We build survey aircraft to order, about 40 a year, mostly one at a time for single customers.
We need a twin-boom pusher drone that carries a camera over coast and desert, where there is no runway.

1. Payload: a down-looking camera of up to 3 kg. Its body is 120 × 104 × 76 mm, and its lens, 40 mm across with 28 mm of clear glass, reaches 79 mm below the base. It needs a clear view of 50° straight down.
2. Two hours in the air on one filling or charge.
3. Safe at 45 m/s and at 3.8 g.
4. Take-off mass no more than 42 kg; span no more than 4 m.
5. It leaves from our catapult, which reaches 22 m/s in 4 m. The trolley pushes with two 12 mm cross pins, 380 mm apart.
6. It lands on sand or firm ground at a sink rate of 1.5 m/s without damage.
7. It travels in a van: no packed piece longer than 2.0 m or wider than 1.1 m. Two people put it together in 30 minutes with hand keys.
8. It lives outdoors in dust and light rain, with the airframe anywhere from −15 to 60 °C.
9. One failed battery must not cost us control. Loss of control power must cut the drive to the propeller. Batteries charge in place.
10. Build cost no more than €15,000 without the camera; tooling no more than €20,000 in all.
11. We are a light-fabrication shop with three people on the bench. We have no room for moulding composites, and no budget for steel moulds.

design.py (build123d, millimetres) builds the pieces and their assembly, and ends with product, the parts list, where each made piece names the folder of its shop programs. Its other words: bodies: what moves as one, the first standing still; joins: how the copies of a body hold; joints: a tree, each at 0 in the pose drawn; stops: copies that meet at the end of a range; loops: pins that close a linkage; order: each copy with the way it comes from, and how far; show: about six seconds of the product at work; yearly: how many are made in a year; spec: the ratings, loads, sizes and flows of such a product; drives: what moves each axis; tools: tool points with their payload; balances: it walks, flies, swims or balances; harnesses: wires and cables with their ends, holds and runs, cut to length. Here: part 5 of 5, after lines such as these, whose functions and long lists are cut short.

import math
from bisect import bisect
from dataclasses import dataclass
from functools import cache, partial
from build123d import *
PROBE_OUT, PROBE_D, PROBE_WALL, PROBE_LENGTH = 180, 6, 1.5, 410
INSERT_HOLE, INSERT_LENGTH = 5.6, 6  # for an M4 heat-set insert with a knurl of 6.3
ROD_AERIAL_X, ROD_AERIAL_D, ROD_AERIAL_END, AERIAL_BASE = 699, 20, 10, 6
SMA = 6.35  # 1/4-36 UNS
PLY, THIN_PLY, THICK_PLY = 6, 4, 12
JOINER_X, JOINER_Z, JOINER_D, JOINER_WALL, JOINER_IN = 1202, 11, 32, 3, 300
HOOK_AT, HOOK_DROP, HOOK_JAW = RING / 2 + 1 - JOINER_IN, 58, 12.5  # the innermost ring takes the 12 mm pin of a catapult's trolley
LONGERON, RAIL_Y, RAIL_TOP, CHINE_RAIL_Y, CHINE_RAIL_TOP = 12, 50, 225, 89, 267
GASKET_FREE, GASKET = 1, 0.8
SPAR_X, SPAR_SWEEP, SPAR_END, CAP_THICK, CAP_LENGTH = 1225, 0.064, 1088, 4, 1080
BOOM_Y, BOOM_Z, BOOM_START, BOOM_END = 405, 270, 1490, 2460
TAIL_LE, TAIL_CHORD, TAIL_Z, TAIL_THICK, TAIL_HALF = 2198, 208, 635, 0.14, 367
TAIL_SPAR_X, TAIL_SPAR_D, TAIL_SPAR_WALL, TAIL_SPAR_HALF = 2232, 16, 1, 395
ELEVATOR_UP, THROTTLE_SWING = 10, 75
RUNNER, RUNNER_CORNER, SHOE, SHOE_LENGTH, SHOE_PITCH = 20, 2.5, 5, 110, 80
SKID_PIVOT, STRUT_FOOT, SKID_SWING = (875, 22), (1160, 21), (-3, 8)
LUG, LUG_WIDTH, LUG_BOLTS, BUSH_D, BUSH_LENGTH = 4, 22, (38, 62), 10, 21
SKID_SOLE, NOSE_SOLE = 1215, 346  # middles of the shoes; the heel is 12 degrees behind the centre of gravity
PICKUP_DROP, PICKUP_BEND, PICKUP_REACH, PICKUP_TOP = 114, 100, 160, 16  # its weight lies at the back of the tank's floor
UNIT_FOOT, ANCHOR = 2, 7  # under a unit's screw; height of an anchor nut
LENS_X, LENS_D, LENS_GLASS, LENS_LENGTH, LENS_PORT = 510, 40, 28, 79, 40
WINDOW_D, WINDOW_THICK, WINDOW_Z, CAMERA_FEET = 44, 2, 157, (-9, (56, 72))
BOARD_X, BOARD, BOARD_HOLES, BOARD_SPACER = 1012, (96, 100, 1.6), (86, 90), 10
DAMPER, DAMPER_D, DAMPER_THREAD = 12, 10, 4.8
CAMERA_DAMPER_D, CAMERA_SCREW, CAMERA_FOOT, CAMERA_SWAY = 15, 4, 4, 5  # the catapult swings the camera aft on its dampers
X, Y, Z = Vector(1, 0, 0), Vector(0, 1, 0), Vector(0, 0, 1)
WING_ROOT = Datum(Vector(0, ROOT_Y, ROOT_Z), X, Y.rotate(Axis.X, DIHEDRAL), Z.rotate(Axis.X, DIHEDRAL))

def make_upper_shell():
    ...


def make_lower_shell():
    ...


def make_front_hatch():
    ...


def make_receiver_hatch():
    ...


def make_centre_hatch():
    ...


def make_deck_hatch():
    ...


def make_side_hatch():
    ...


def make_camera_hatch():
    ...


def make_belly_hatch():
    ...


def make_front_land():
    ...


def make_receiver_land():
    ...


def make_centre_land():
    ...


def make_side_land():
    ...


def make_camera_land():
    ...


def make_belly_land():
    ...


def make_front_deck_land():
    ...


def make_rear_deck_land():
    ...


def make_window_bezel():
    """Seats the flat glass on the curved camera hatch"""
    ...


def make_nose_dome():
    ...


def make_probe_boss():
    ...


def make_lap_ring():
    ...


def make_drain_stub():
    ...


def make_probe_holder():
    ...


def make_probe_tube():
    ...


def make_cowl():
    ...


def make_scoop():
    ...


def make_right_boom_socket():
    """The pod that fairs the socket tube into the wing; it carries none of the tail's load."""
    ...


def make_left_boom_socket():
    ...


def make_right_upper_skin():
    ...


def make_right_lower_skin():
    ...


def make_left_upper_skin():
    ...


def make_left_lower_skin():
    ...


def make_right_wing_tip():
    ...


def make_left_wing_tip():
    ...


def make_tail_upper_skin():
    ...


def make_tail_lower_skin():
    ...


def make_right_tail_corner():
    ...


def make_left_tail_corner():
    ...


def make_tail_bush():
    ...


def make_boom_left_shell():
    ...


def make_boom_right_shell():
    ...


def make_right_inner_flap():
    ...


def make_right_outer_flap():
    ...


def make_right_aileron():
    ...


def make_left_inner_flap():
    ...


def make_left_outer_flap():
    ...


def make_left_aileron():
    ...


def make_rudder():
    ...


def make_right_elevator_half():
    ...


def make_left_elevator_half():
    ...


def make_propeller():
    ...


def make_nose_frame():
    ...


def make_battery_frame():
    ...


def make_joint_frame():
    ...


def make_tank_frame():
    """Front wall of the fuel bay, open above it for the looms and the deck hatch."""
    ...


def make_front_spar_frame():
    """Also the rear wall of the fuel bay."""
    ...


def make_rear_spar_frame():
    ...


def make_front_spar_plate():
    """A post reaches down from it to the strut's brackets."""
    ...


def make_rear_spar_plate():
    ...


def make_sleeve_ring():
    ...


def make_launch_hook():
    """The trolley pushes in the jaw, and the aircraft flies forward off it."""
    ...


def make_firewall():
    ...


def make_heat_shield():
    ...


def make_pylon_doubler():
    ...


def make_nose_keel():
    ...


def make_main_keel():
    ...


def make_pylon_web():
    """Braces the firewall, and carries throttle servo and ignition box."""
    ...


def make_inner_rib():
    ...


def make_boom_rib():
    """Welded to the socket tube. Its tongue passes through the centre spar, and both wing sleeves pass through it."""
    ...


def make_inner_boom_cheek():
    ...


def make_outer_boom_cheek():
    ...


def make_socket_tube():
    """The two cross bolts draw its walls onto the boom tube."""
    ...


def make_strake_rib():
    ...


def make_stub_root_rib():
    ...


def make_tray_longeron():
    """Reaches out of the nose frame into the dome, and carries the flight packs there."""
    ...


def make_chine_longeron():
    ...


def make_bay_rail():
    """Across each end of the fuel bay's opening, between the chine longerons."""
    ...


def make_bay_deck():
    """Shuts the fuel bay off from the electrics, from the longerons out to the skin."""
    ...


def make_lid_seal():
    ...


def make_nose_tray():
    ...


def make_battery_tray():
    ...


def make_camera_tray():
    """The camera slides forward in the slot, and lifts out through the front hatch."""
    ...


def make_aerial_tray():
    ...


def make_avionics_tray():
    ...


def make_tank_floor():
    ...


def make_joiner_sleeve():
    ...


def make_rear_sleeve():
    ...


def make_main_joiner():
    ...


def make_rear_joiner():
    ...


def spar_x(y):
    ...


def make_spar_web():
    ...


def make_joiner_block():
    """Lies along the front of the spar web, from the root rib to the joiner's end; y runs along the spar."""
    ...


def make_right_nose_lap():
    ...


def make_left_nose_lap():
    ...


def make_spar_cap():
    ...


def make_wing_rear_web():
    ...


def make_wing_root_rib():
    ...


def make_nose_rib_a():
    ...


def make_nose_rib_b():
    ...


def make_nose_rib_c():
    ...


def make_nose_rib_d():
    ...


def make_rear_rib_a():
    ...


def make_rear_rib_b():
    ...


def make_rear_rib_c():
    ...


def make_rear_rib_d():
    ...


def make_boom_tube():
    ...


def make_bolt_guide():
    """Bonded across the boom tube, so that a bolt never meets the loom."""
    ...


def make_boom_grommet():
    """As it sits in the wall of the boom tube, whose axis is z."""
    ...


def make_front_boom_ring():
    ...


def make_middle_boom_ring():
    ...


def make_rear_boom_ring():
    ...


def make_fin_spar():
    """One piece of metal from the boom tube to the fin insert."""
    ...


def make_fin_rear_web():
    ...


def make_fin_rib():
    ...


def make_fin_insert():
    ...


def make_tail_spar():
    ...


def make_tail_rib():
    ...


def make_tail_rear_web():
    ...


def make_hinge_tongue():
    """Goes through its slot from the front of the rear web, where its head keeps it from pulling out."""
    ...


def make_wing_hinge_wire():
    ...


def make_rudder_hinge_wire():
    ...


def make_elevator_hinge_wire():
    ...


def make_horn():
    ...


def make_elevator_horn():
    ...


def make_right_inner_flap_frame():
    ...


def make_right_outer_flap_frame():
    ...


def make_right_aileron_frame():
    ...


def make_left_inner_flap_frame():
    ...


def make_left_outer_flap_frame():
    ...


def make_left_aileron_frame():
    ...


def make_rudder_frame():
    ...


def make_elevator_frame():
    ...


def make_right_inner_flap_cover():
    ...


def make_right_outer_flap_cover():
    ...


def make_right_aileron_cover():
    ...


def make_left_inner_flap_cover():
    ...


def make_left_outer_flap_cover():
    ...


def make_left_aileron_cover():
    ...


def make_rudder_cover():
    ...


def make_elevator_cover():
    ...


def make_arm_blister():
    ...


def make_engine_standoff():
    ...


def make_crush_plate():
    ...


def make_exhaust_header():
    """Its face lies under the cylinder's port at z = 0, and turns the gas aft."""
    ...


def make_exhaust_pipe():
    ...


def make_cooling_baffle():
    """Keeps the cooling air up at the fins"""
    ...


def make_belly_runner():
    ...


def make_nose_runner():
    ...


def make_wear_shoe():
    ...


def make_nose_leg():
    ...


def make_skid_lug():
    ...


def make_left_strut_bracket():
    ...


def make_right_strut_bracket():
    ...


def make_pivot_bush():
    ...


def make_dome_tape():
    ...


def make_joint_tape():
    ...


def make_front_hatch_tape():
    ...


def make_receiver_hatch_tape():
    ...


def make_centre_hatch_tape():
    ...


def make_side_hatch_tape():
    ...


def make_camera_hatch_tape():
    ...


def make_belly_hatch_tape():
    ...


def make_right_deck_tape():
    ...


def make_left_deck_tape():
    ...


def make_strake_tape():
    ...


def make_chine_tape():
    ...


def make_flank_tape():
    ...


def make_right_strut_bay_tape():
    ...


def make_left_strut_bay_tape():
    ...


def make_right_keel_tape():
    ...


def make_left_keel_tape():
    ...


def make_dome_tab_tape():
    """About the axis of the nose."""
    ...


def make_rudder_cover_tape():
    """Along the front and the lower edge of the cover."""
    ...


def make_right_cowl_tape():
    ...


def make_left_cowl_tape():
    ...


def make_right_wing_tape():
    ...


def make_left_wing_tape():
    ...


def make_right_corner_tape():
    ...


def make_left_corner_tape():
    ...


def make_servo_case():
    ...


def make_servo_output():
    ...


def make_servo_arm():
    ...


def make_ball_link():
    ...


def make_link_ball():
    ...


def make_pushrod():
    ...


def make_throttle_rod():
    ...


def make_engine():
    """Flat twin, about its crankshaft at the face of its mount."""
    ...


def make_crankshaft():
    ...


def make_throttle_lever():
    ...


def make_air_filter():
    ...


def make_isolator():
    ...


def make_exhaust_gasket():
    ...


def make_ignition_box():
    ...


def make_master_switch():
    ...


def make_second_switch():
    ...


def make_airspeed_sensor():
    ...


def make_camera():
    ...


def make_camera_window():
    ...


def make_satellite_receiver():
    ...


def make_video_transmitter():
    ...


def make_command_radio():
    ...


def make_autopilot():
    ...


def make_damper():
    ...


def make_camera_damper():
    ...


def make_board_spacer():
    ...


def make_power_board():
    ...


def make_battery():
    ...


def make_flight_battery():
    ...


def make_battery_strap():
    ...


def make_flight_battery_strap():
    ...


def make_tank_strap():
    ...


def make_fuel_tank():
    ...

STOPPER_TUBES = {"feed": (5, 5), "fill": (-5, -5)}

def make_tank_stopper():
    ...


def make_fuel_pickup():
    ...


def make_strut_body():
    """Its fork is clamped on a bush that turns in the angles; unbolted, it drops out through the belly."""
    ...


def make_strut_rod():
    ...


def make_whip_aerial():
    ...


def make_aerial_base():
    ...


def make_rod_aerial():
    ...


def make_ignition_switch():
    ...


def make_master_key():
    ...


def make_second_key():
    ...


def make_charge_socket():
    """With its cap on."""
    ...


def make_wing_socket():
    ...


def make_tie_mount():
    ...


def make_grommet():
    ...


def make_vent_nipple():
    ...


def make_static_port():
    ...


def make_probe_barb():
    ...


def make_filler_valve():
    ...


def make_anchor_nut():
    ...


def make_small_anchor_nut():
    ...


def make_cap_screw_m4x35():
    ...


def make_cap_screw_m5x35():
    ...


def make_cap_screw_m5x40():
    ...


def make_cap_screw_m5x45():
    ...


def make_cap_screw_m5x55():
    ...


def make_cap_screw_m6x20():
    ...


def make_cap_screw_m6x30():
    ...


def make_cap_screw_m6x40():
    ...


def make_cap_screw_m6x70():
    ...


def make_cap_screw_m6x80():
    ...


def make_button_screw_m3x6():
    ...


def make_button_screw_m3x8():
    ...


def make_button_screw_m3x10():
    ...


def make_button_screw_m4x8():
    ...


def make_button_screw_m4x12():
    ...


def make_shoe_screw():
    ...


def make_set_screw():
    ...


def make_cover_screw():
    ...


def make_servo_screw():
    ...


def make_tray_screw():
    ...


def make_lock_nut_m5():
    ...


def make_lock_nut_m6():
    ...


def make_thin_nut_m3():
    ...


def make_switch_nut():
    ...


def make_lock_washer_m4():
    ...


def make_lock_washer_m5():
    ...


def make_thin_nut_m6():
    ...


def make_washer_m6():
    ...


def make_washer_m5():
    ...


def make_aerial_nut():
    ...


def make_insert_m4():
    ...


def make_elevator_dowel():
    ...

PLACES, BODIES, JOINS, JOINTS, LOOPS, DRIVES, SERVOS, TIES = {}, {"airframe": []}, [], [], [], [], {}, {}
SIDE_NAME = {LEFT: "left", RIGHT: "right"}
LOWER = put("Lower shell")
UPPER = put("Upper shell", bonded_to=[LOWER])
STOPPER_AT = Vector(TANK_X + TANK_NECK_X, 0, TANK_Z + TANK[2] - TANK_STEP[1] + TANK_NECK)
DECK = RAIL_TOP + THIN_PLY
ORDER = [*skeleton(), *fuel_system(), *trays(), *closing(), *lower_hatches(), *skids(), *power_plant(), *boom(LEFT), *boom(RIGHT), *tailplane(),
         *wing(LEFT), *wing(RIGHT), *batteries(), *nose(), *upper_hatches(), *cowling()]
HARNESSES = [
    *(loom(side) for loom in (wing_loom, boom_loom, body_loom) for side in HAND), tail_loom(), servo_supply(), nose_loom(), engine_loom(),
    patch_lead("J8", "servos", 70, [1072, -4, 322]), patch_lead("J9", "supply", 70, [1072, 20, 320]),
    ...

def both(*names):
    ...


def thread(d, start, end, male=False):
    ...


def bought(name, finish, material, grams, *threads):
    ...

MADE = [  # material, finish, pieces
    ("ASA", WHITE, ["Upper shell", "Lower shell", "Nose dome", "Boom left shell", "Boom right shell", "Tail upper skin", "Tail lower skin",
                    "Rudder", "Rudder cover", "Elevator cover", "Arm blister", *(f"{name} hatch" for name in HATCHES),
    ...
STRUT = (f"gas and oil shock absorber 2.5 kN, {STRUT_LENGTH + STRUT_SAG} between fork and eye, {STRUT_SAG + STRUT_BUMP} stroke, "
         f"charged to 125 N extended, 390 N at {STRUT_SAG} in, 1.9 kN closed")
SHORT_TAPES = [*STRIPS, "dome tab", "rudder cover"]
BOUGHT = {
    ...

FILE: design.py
    "Second switch": bought("electronic battery switch, one channel of 20 A at 7.4 V, on unless its key input is shorted", "black plastic", "PA6", 45),
    "Airspeed sensor": bought("airspeed sensor with barometer, one pitot and two static inlets, 5 V 0.1 W", "dark grey plastic", "ABS", 25),
    "Camera": bought("stabilised survey camera with zoom lens and serial control, 7.4 V 8 W", "dark grey paint", "aluminium", 1500),
    "Camera window": bought(f"toughened optical glass disc {WINDOW_D} x {WINDOW_THICK}", "clear", "glass", 8),
    "Satellite receiver": bought("satellite receiver with compass 5 V 0.5 W", "black plastic", "ABS", 35),
    "Video transmitter": bought("video transmitter 7.4 V 3 W", "aluminium", "aluminium", 80),
    "Command radio": bought("command radio 5 V 2 W", "dark grey paint", "aluminium", 110),
    "Autopilot": bought("autopilot with gyros, accelerometers and two supply inputs, 5 V 2 W", "orange plastic", "aluminium", 110),
    **{name: bought(f"rubber bobbin mount {d} x {DAMPER}, M{screw} both ends", "black rubber", "rubber", grams,
                    thread(screw, (0, 0, 0), (0, 0, DAMPER_THREAD)), thread(screw, (0, 0, DAMPER), (0, 0, DAMPER - DAMPER_THREAD)))
       for name, d, screw, grams in (("Damper", DAMPER_D, 3, 3), ("Camera damper", CAMERA_DAMPER_D, CAMERA_SCREW, 6))},
    "Board spacer": bought(f"hexagon spacer M3 x {BOARD_SPACER}", "brass", "brass", 2, thread(3, (0, 0, 0), (0, 0, BOARD_SPACER))),
    "Whip aerial": bought("whip aerial with SMA bulkhead socket 1/4-36", "black plastic", "steel", 30, thread(SMA, (0, 0, 0), (0, 0, -11), True)),
    "Rod aerial": bought("flexible screw-on rod aerial, M6", "black plastic", "PVC", 50, thread(6, (0, 0, 0), (0, 0, -11))),
    "Aerial base": bought("aerial base M6 with SMA bulkhead socket 1/4-36", "brass", "brass", 15, thread(SMA, (0, 0, 0), (0, 0, 12), True), thread(6, (0, 0, -AERIAL_BASE), (0, 0, -AERIAL_BASE - 9), True)),
    "Aerial nut": bought("SMA panel nut 1/4-36", "brass", "brass", 0.5, thread(SMA, (0, 0, 0), (0, 0, 2))),
    "Wing socket": bought("Micro-Fit 2x5 panel socket", "black plastic", "PA6", 3),
    "Strut body": bought(STRUT, "#2b2a28 paint", "aluminium", 110),
    "Strut rod": bought(STRUT, "blackened steel", "steel", 80),
    "Tie mount": bought("self-adhesive cable tie mount 12 x 12", "white plastic", "PA6", 0.3),
    "Grommet": bought("rubber grommet for a 16 hole", "black rubber", "rubber NBR", 1),
    "Boom grommet": bought("rubber grommet for a 16 hole in a 1 wall", "black rubber", "rubber NBR", 1),
    "Lid seal": bought(f"fuel-proof sealing strip {LONGERON} x {GASKET_FREE}", "black rubber", "rubber NBR", 14),
    "Static port": bought("flush static port M6", "aluminium", "aluminium", 1, thread(6, (0, 0, 0), (0, 0, -7), True)),
    "Probe barb": bought("hose barb for 3 mm bore, with plain shank", "brass", "brass", 1),
    **{name: bought(f"glass-fibre tape in epoxy, cut for the {name.lower()}", "white fabric", "fabric", 14) for name in both("nose lap")},
    "Vent nipple": bought("bulkhead hose nipple M6", "brass", "brass", 3, thread(6, (0, 0, 0), (0, 0, -7), True)),
    "Filler valve": bought("self-closing fuel filler M6", "aluminium", "aluminium", 2, thread(6, (0, 0, 0), (0, 0, -7), True)),
    "Anchor nut": bought("bonding anchor nut M4", "stainless steel", "stainless steel", 3, thread(4, (0, 0, 0), (0, 0, -ANCHOR))),
    "Small anchor nut": bought("bonding anchor nut M3", "stainless steel", "stainless steel", 2, thread(3, (0, 0, 0), (0, 0, -ANCHOR))),
    **{f"Lock washer M{size}": bought(f"wedge-lock washer pair M{size}", "zinc steel", "steel", 0.5) for size in (4, 5)},
    "Washer M6": bought("large washer ISO 7093 M6", "zinc steel", "steel", 3),
    "Washer M5": {"bought": "ISO7089 M5"},
    "Insert M4": bought(f"heat-set insert M4, {INSERT_LENGTH} long, knurl 6.3, for a {INSERT_HOLE} hole", "brass", "brass", 0.8, thread(4, (0, 0, 0), (0, 0, -INSERT_LENGTH))),
    "Elevator dowel": {"bought": "ISO2338 4x40"},
    "Spar cap": bought(f"pultruded carbon strip {PLY} x {CAP_THICK} x {CAP_LENGTH}", "black plastic", "carbon fibre", 40),
    "Shoe screw": {"bought": "ISO10642 M4x12"},
    "Set screw": {"bought": "ISO4026 M3x4"},
    "Cover screw": {"bought": "TAPPING 2.2x6.5"},
    "Servo screw": {"bought": "TAPPING 2.9x9.5"},
    "Tray screw": {"bought": "TAPPING 2.9x13"},
    # Machine screws that have no lock nut, lock washer or thread locker carry a nylon locking patch
    **{name: {"bought": f"{standard} {name.split()[-1]}"} for name in PLACES for kind, standard in (
        ("Cap screw", "ISO4762"), ("Button screw", "ISO7380"), ("Lock nut", "ISO7040"), ("Thin nut", "ISO4035")) if name.startswith(kind)},
    **{name: bought(f"self-adhesive cloth tape, cut for the {name.lower()[:-5]}", "#5c6068 plastic", "fabric", 0.5 if any(word in name.lower() for word in SHORT_TAPES) else 5)
       for name in PLACES if name.endswith(" tape")}}
PIECES = {**{name: {"folder": name.lower().replace(" ", "_"), "material": material, "finish": finish} for material, finish, names in MADE for name in names}, **BOUGHT}


def controls(roll=0, pitch=0, yaw=0, flaps=0, throttle=0, turns=0):
    move = {"elevator": pitch - ELEVATOR_UP, "throttle": throttle, "propeller": 360 * turns}
    for side, name in SIDE_NAME.items():
        move |= {f"{name} aileron": side * roll, f"{name} rudder": yaw, f"{name} inner flap": flaps, f"{name} outer flap": flaps}
    return move


def copies(name, piece):
    return [place * piece for place in PLACES[name]]


if __name__ == "__main__":
    assembly = Compound(children=[
        *copies("Lower shell", make_lower_shell()),  # Lower shell
        *copies("Upper shell", make_upper_shell()),  # Upper shell
        *copies("Nose frame", make_nose_frame()),  # Nose frame
        *copies("Battery frame", make_battery_frame()),  # Battery frame
        *copies("Joint frame", make_joint_frame()),  # Joint frame
        *copies("Tank frame", make_tank_frame()),  # Tank frame
        *copies("Front spar frame", make_front_spar_frame()),  # Front spar frame
        *copies("Rear spar frame", make_rear_spar_frame()),  # Rear spar frame
        *copies("Firewall", make_firewall()),  # Firewall
        *copies("Nose keel", make_nose_keel()),  # Nose keel
        *copies("Main keel", make_main_keel()),  # Main keel
        *copies("Skid lug", make_skid_lug()),  # Skid lug
        *copies("Left strut bracket", make_left_strut_bracket()),  # Left strut bracket
        *copies("Right strut bracket", make_right_strut_bracket()),  # Right strut bracket
        *copies("Front spar plate", make_front_spar_plate()),  # Front spar plate
        *copies("Rear spar plate", make_rear_spar_plate()),  # Rear spar plate
        *copies("Sleeve ring", make_sleeve_ring()),  # Sleeve ring
        *copies("Launch hook", make_launch_hook()),  # Launch hook
        *copies("Camera land", make_camera_land()),  # Camera land
        *copies("Insert M4", make_insert_m4()),  # Insert M4
        *copies("Belly land", make_belly_land()),  # Belly land
        *copies("Vent nipple", make_vent_nipple()),  # Vent nipple
        *copies("Thin nut M6", make_thin_nut_m6()),  # Thin nut M6
        *copies("Filler valve", make_filler_valve()),  # Filler valve
        *copies("Static port", make_static_port()),  # Static port
        *copies("Ignition switch", make_ignition_switch()),  # Ignition switch
        *copies("Switch nut", make_switch_nut()),  # Switch nut
        *copies("Master key", make_master_key()),  # Master key
        *copies("Second key", make_second_key()),  # Second key
        *copies("Charge socket", make_charge_socket()),  # Charge socket
        *copies("Bay deck", make_bay_deck()),  # Bay deck
        *copies("Pylon doubler", make_pylon_doubler()),  # Pylon doubler
        *copies("Nose leg", make_nose_leg()),  # Nose leg
        *copies("Washer M6", make_washer_m6()),  # Washer M6
        *copies("Cap screw M6x30", make_cap_screw_m6x30()),  # Cap screw M6x30
        *copies("Lock nut M6", make_lock_nut_m6()),  # Lock nut M6
        *copies("Strut body", make_strut_body()),  # Strut body
        *copies("Strut rod", make_strut_rod()),  # Strut rod
        *copies("Pivot bush", make_pivot_bush()),  # Pivot bush
        *copies("Cap screw M6x40", make_cap_screw_m6x40()),  # Cap screw M6x40
        *copies("Cap screw M6x20", make_cap_screw_m6x20()),  # Cap screw M6x20
        *copies("Tank floor", make_tank_floor()),  # Tank floor
        *copies("Pylon web", make_pylon_web()),  # Pylon web
        *copies("Tie mount", make_tie_mount()),  # Tie mount
        *copies("Boom rib", make_boom_rib()),  # Boom rib
        *copies("Socket tube", make_socket_tube()),  # Socket tube
        *copies("Strake rib", make_strake_rib()),  # Strake rib
        *copies("Inner rib", make_inner_rib()),  # Inner rib
        *copies("Inner boom cheek", make_inner_boom_cheek()),  # Inner boom cheek
        *copies("Outer boom cheek", make_outer_boom_cheek()),  # Outer boom cheek
        *copies("Stub root rib", make_stub_root_rib()),  # Stub root rib
        *copies("Joiner sleeve", make_joiner_sleeve()),  # Joiner sleeve
        *copies("Rear sleeve", make_rear_sleeve()),  # Rear sleeve
        *copies("Left boom socket", make_left_boom_socket()),  # Left boom socket
        *copies("Right boom socket", make_right_boom_socket()),  # Right boom socket
        *copies("Tray longeron", make_tray_longeron()),  # Tray longeron
        *copies("Chine longeron", make_chine_longeron()),  # Chine longeron
        *copies("Bay rail", make_bay_rail()),  # Bay rail
        *copies("Fuel tank", make_fuel_tank()),  # Fuel tank
        *copies("Tank stopper", make_tank_stopper()),  # Tank stopper
        *copies("Fuel pickup", make_fuel_pickup()),  # Fuel pickup
        *copies("Tank strap", make_tank_strap()),  # Tank strap
        *copies("Lid seal", make_lid_seal()),  # Lid seal
        *copies("Nose tray", make_nose_tray()),  # Nose tray
        *copies("Tray screw", make_tray_screw()),  # Tray screw
        *copies("Battery tray", make_battery_tray()),  # Battery tray
        *copies("Small anchor nut", make_small_anchor_nut()),  # Small anchor nut
        *copies("Camera tray", make_camera_tray()),  # Camera tray
        *copies("Camera damper", make_camera_damper()),  # Camera damper
        *copies("Damper", make_damper()),  # Damper
        *copies("Button screw M3x8", make_button_screw_m3x8()),  # Button screw M3x8
        *copies("Aerial tray", make_aerial_tray()),  # Aerial tray
        *copies("Aerial base", make_aerial_base()),  # Aerial base
        *copies("Aerial nut", make_aerial_nut()),  # Aerial nut
        *copies("Avionics tray", make_avionics_tray()),  # Avionics tray
        *copies("Board spacer", make_board_spacer()),  # Board spacer
        *copies("Power board", make_power_board()),  # Power board
        *copies("Autopilot", make_autopilot()),  # Autopilot
        *copies("Button screw M3x6", make_button_screw_m3x6()),  # Button screw M3x6
        *copies("Airspeed sensor", make_airspeed_sensor()),  # Airspeed sensor
        *copies("Button screw M3x10", make_button_screw_m3x10()),  # Button screw M3x10
        *copies("Master switch", make_master_switch()),  # Master switch
        *copies("Second switch", make_second_switch()),  # Second switch
        *copies("Video transmitter", make_video_transmitter()),  # Video transmitter
        *copies("Camera", make_camera()),  # Camera
        *copies("Satellite receiver", make_satellite_receiver()),  # Satellite receiver
        *copies("Command radio", make_command_radio()),  # Command radio
        *copies("Rod aerial", make_rod_aerial()),  # Rod aerial
        *copies("Anchor nut", make_anchor_nut()),  # Anchor nut
        *copies("Front land", make_front_land()),  # Front land
        *copies("Receiver land", make_receiver_land()),  # Receiver land
        *copies("Side land", make_side_land()),  # Side land
        *copies("Front deck land", make_front_deck_land()),  # Front deck land
        *copies("Rear deck land", make_rear_deck_land()),  # Rear deck land
        *copies("Grommet", make_grommet()),  # Grommet
        *copies("Whip aerial", make_whip_aerial()),  # Whip aerial
        *copies("Camera hatch", make_camera_hatch()),  # Camera hatch
        *copies("Window bezel", make_window_bezel()),  # Window bezel
        *copies("Camera window", make_camera_window()),  # Camera window
        *copies("Button screw M4x8", make_button_screw_m4x8()),  # Button screw M4x8
        *copies("Camera hatch tape", make_camera_hatch_tape()),  # Camera hatch tape
        *copies("Belly hatch", make_belly_hatch()),  # Belly hatch
        *copies("Belly hatch tape", make_belly_hatch_tape()),  # Belly hatch tape
        *copies("Flank tape", make_flank_tape()),  # Flank tape
        *copies("Left strut bay tape", make_left_strut_bay_tape()),  # Left strut bay tape
        *copies("Right strut bay tape", make_right_strut_bay_tape()),  # Right strut bay tape
        *copies("Left keel tape", make_left_keel_tape()),  # Left keel tape
        *copies("Right keel tape", make_right_keel_tape()),  # Right keel tape
        *copies("Belly runner", make_belly_runner()),  # Belly runner
        *copies("Wear shoe", make_wear_shoe()),  # Wear shoe
        *copies("Shoe screw", make_shoe_screw()),  # Shoe screw
        *copies("Cap screw M6x70", make_cap_screw_m6x70()),  # Cap screw M6x70
        *copies("Nose runner", make_nose_runner()),  # Nose runner
        *copies("Engine", make_engine()),  # Engine
        *copies("Crankshaft", make_crankshaft()),  # Crankshaft
        *copies("Throttle lever", make_throttle_lever()),  # Throttle lever
        *copies("Air filter", make_air_filter()),  # Air filter
        *copies("Exhaust header", make_exhaust_header()),  # Exhaust header
        *copies("Exhaust pipe", make_exhaust_pipe()),  # Exhaust pipe
        *copies("Exhaust gasket", make_exhaust_gasket()),  # Exhaust gasket
        *copies("Lock washer M4", make_lock_washer_m4()),  # Lock washer M4
        *copies("Cap screw M4x35", make_cap_screw_m4x35()),  # Cap screw M4x35
        *copies("Servo case", make_servo_case()),  # Servo case
        *copies("Servo output", make_servo_output()),  # Servo output
        *copies("Servo arm", make_servo_arm()),  # Servo arm
        *copies("Servo screw", make_servo_screw()),  # Servo screw
        *copies("Throttle rod", make_throttle_rod()),  # Throttle rod
        *copies("Thin nut M3", make_thin_nut_m3()),  # Thin nut M3
        *copies("Ball link", make_ball_link()),  # Ball link
        *copies("Link ball", make_link_ball()),  # Link ball
        *copies("Heat shield", make_heat_shield()),  # Heat shield
        *copies("Cooling baffle", make_cooling_baffle()),  # Cooling baffle
        *copies("Ignition box", make_ignition_box()),  # Ignition box
        *copies("Isolator", make_isolator()),  # Isolator
        *copies("Engine standoff", make_engine_standoff()),  # Engine standoff
        *copies("Cap screw M6x80", make_cap_screw_m6x80()),  # Cap screw M6x80
        *copies("Propeller", make_propeller()),  # Propeller
        *copies("Crush plate", make_crush_plate()),  # Crush plate
        *copies("Lock washer M5", make_lock_washer_m5()),  # Lock washer M5
        *copies("Cap screw M5x45", make_cap_screw_m5x45()),  # Cap screw M5x45
        *copies("Boom right shell", make_boom_right_shell()),  # Boom right shell
        *copies("Boom left shell", make_boom_left_shell()),  # Boom left shell
        *copies("Boom tube", make_boom_tube()),  # Boom tube
        *copies("Front boom ring", make_front_boom_ring()),  # Front boom ring
        *copies("Middle boom ring", make_middle_boom_ring()),  # Middle boom ring
        *copies("Rear boom ring", make_rear_boom_ring()),  # Rear boom ring
        *copies("Fin spar", make_fin_spar()),  # Fin spar
        *copies("Fin insert", make_fin_insert()),  # Fin insert
        *copies("Fin rib", make_fin_rib()),  # Fin rib

        *copies("Rudder frame", make_rudder_frame()),  # Rudder frame
        *copies("Bolt guide", make_bolt_guide()),  # Bolt guide
        *copies("Fin rear web", make_fin_rear_web()),  # Fin rear web
        *copies("Hinge tongue", make_hinge_tongue()),  # Hinge tongue
        *copies("Boom grommet", make_boom_grommet()),  # Boom grommet
        *copies("Rudder", make_rudder()),  # Rudder
        *copies("Horn", make_horn()),  # Horn
        *copies("Rudder hinge wire", make_rudder_hinge_wire()),  # Rudder hinge wire
        *copies("Pushrod", make_pushrod()),  # Pushrod
        *copies("Rudder cover", make_rudder_cover()),  # Rudder cover
        *copies("Cover screw", make_cover_screw()),  # Cover screw
        *copies("Arm blister", make_arm_blister()),  # Arm blister
        *copies("Rudder cover tape", make_rudder_cover_tape()),  # Rudder cover tape
        *copies("Washer M5", make_washer_m5()),  # Washer M5
        *copies("Cap screw M5x55", make_cap_screw_m5x55()),  # Cap screw M5x55
        *copies("Lock nut M5", make_lock_nut_m5()),  # Lock nut M5
        *copies("Tail lower skin", make_tail_lower_skin()),  # Tail lower skin
        *copies("Tail upper skin", make_tail_upper_skin()),  # Tail upper skin
        *copies("Tail spar", make_tail_spar()),  # Tail spar
        *copies("Tail rib", make_tail_rib()),  # Tail rib
        *copies("Tail rear web", make_tail_rear_web()),  # Tail rear web
        *copies("Elevator frame", make_elevator_frame()),  # Elevator frame
        *copies("Left tail corner", make_left_tail_corner()),  # Left tail corner
        *copies("Right tail corner", make_right_tail_corner()),  # Right tail corner
        *copies("Tail bush", make_tail_bush()),  # Tail bush
        *copies("Right elevator half", make_right_elevator_half()),  # Right elevator half
        *copies("Left elevator half", make_left_elevator_half()),  # Left elevator half
        *copies("Elevator dowel", make_elevator_dowel()),  # Elevator dowel
        *copies("Elevator horn", make_elevator_horn()),  # Elevator horn
        *copies("Elevator hinge wire", make_elevator_hinge_wire()),  # Elevator hinge wire
        *copies("Elevator cover", make_elevator_cover()),  # Elevator cover
        *copies("Cap screw M5x35", make_cap_screw_m5x35()),  # Cap screw M5x35
        *copies("Left corner tape", make_left_corner_tape()),  # Left corner tape
        *copies("Right corner tape", make_right_corner_tape()),  # Right corner tape
        *copies("Left lower skin", make_left_lower_skin()),  # Left lower skin
        *copies("Left upper skin", make_left_upper_skin()),  # Left upper skin
        *copies("Spar web", make_spar_web()),  # Spar web
        *copies("Spar cap", make_spar_cap()),  # Spar cap
        *copies("Wing root rib", make_wing_root_rib()),  # Wing root rib
        *copies("Joiner block", make_joiner_block()),  # Joiner block
        *copies("Nose rib A", make_nose_rib_a()),  # Nose rib A
        *copies("Nose rib B", make_nose_rib_b()),  # Nose rib B
        *copies("Nose rib C", make_nose_rib_c()),  # Nose rib C
        *copies("Nose rib D", make_nose_rib_d()),  # Nose rib D
        *copies("Rear rib A", make_rear_rib_a()),  # Rear rib A
        *copies("Rear rib B", make_rear_rib_b()),  # Rear rib B
        *copies("Rear rib C", make_rear_rib_c()),  # Rear rib C
        *copies("Rear rib D", make_rear_rib_d()),  # Rear rib D
        *copies("Left inner flap frame", make_left_inner_flap_frame()),  # Left inner flap frame
        *copies("Left outer flap frame", make_left_outer_flap_frame()),  # Left outer flap frame
        *copies("Left aileron frame", make_left_aileron_frame()),  # Left aileron frame
        *copies("Wing rear web", make_wing_rear_web()),  # Wing rear web
        *copies("Left nose lap", make_left_nose_lap()),  # Left nose lap
        *copies("Main joiner", make_main_joiner()),  # Main joiner
        *copies("Rear joiner", make_rear_joiner()),  # Rear joiner
        *copies("Wing socket", make_wing_socket()),  # Wing socket
        *copies("Left wing tip", make_left_wing_tip()),  # Left wing tip
        *copies("Left inner flap", make_left_inner_flap()),  # Left inner flap
        *copies("Left outer flap", make_left_outer_flap()),  # Left outer flap
        *copies("Left aileron", make_left_aileron()),  # Left aileron
        *copies("Wing hinge wire", make_wing_hinge_wire()),  # Wing hinge wire
        *copies("Left inner flap cover", make_left_inner_flap_cover()),  # Left inner flap cover
        *copies("Left outer flap cover", make_left_outer_flap_cover()),  # Left outer flap cover
        *copies("Left aileron cover", make_left_aileron_cover()),  # Left aileron cover
        *copies("Cap screw M5x40", make_cap_screw_m5x40()),  # Cap screw M5x40
        *copies("Left wing tape", make_left_wing_tape()),  # Left wing tape
        *copies("Right lower skin", make_right_lower_skin()),  # Right lower skin
        *copies("Right upper skin", make_right_upper_skin()),  # Right upper skin
        *copies("Right inner flap frame", make_right_inner_flap_frame()),  # Right inner flap frame
        *copies("Right outer flap frame", make_right_outer_flap_frame()),  # Right outer flap frame
        *copies("Right aileron frame", make_right_aileron_frame()),  # Right aileron frame
        *copies("Right nose lap", make_right_nose_lap()),  # Right nose lap
        *copies("Right wing tip", make_right_wing_tip()),  # Right wing tip
        *copies("Right inner flap", make_right_inner_flap()),  # Right inner flap
        *copies("Right outer flap", make_right_outer_flap()),  # Right outer flap
        *copies("Right aileron", make_right_aileron()),  # Right aileron
        *copies("Right inner flap cover", make_right_inner_flap_cover()),  # Right inner flap cover
        *copies("Right outer flap cover", make_right_outer_flap_cover()),  # Right outer flap cover
        *copies("Right aileron cover", make_right_aileron_cover()),  # Right aileron cover
        *copies("Right wing tape", make_right_wing_tape()),  # Right wing tape
        *copies("Battery", make_battery()),  # Battery
        *copies("Battery strap", make_battery_strap()),  # Battery strap
        *copies("Flight battery", make_flight_battery()),  # Flight battery
        *copies("Flight battery strap", make_flight_battery_strap()),  # Flight battery strap
        *copies("Lap ring", make_lap_ring()),  # Lap ring
        *copies("Nose dome", make_nose_dome()),  # Nose dome
        *copies("Probe boss", make_probe_boss()),  # Probe boss
        *copies("Probe holder", make_probe_holder()),  # Probe holder
        *copies("Probe tube", make_probe_tube()),  # Probe tube
        *copies("Probe barb", make_probe_barb()),  # Probe barb
        *copies("Set screw", make_set_screw()),  # Set screw
        *copies("Drain stub", make_drain_stub()),  # Drain stub
        *copies("Dome tape", make_dome_tape()),  # Dome tape
        *copies("Dome tab tape", make_dome_tab_tape()),  # Dome tab tape
        *copies("Deck hatch", make_deck_hatch()),  # Deck hatch
        *copies("Centre land", make_centre_land()),  # Centre land
        *copies("Centre hatch", make_centre_hatch()),  # Centre hatch
        *copies("Centre hatch tape", make_centre_hatch_tape()),  # Centre hatch tape
        *copies("Front hatch", make_front_hatch()),  # Front hatch
        *copies("Front hatch tape", make_front_hatch_tape()),  # Front hatch tape
        *copies("Receiver hatch", make_receiver_hatch()),  # Receiver hatch
        *copies("Receiver hatch tape", make_receiver_hatch_tape()),  # Receiver hatch tape
        *copies("Side hatch", make_side_hatch()),  # Side hatch
        *copies("Side hatch tape", make_side_hatch_tape()),  # Side hatch tape
        *copies("Joint tape", make_joint_tape()),  # Joint tape
        *copies("Left deck tape", make_left_deck_tape()),  # Left deck tape
        *copies("Right deck tape", make_right_deck_tape()),  # Right deck tape
        *copies("Strake tape", make_strake_tape()),  # Strake tape
        *copies("Chine tape", make_chine_tape()),  # Chine tape
        *copies("Cowl", make_cowl()),  # Cowl
        *copies("Scoop", make_scoop()),  # Scoop
        *copies("Button screw M4x12", make_button_screw_m4x12()),  # Button screw M4x12
        *copies("Left cowl tape", make_left_cowl_tape()),  # Left cowl tape
        *copies("Right cowl tape", make_right_cowl_tape()),  # Right cowl tape
    ])

product = {
    "name": "Twin-boom pusher drone",
    "yearly": 40,
    "pieces": PIECES,
    "bodies": BODIES,
    "joins": JOINS,
    "joints": JOINTS,
    "loops": LOOPS,
    "stops": [{"joint": "skid", "at": end, "between": ["Strut rod-1", "Strut body-1"]} for end in SKID_SWING],
    "drives": DRIVES,  # each servo is listed at the hinge that it moves through its arm and rod
    "balances": True,  # it flies; on the ground, past 5 degrees of bank, it leans on a wing tip
    "tools": [{"on": "Camera tray-1", "at": [LENS_X, 0, DECK], "payload_kg": 3}],
    "harnesses": HARNESSES,
    "order": ORDER,
    "show": [
        {"move": controls(pitch=ELEVATOR_UP, flaps=10, throttle=THROTTLE_SWING, turns=3), "seconds": 1.2},
        {"move": controls(roll=20, pitch=20, yaw=-25, throttle=THROTTLE_SWING, turns=8), "seconds": 1.3},
        {"move": controls(roll=-20, pitch=-20, yaw=25, throttle=50, turns=13), "seconds": 1.5},
        {"move": controls(pitch=5, flaps=30, throttle=15, turns=16), "seconds": 1.3},
        {"move": controls(pitch=ELEVATOR_UP, turns=17), "seconds": 1.2}],
    # Estimated mass: 35 kg at take-off, less 3.3 kg of fuel and 2 kg of reserve.
    "spec": {"size": [PROBE_OUT + BOOM_END, 3500, None], "grams": 29700, "volts": 7.4, "run_hours": 2,
             "loads": [  # at 38 kg, as drawn with full tank and payload: a wing panel at 3.8 g, the tailplane at 45 m/s, a catapult launch to 22 m/s in 4 m, and a landing at 1.5 m/s
                 {"on": "Spar web-2", "newtons": 425, "way": list(Z), "at": list(WING_ROOT.at(spar_x(SPAR_END / 2), SPAR_END / 2, JOINER_Z))},
                 {"on": "Tail spar-1", "newtons": 220, "way": list(-Z), "at": [TAIL_SPAR_X, 0, TAIL_Z]},
                 {"on": "Launch hook-2", "newtons": 1150, "way": list(-X), "at": list(WING_ROOT.at(JOINER_X, HOOK_AT, JOINER_Z - HOOK_DROP))},
                 {"on": "Belly runner-2", "newtons": 815, "way": list(Z), "at": [SKID_SOLE, (BUSH_LENGTH + RUNNER) / 2, SHOE]}],
             "flows": [{"of": "petrol", "bar": 0, "bore": 2.5, **{
                 end: list(STOPPER_AT + Vector(*STOPPER_TUBES["feed"]) + spot) for end, spot in (("in", (PICKUP_REACH - 2, 0, -PICKUP_TOP - PICKUP_DROP)), ("out", (0, 0, 4)))}}]},
}
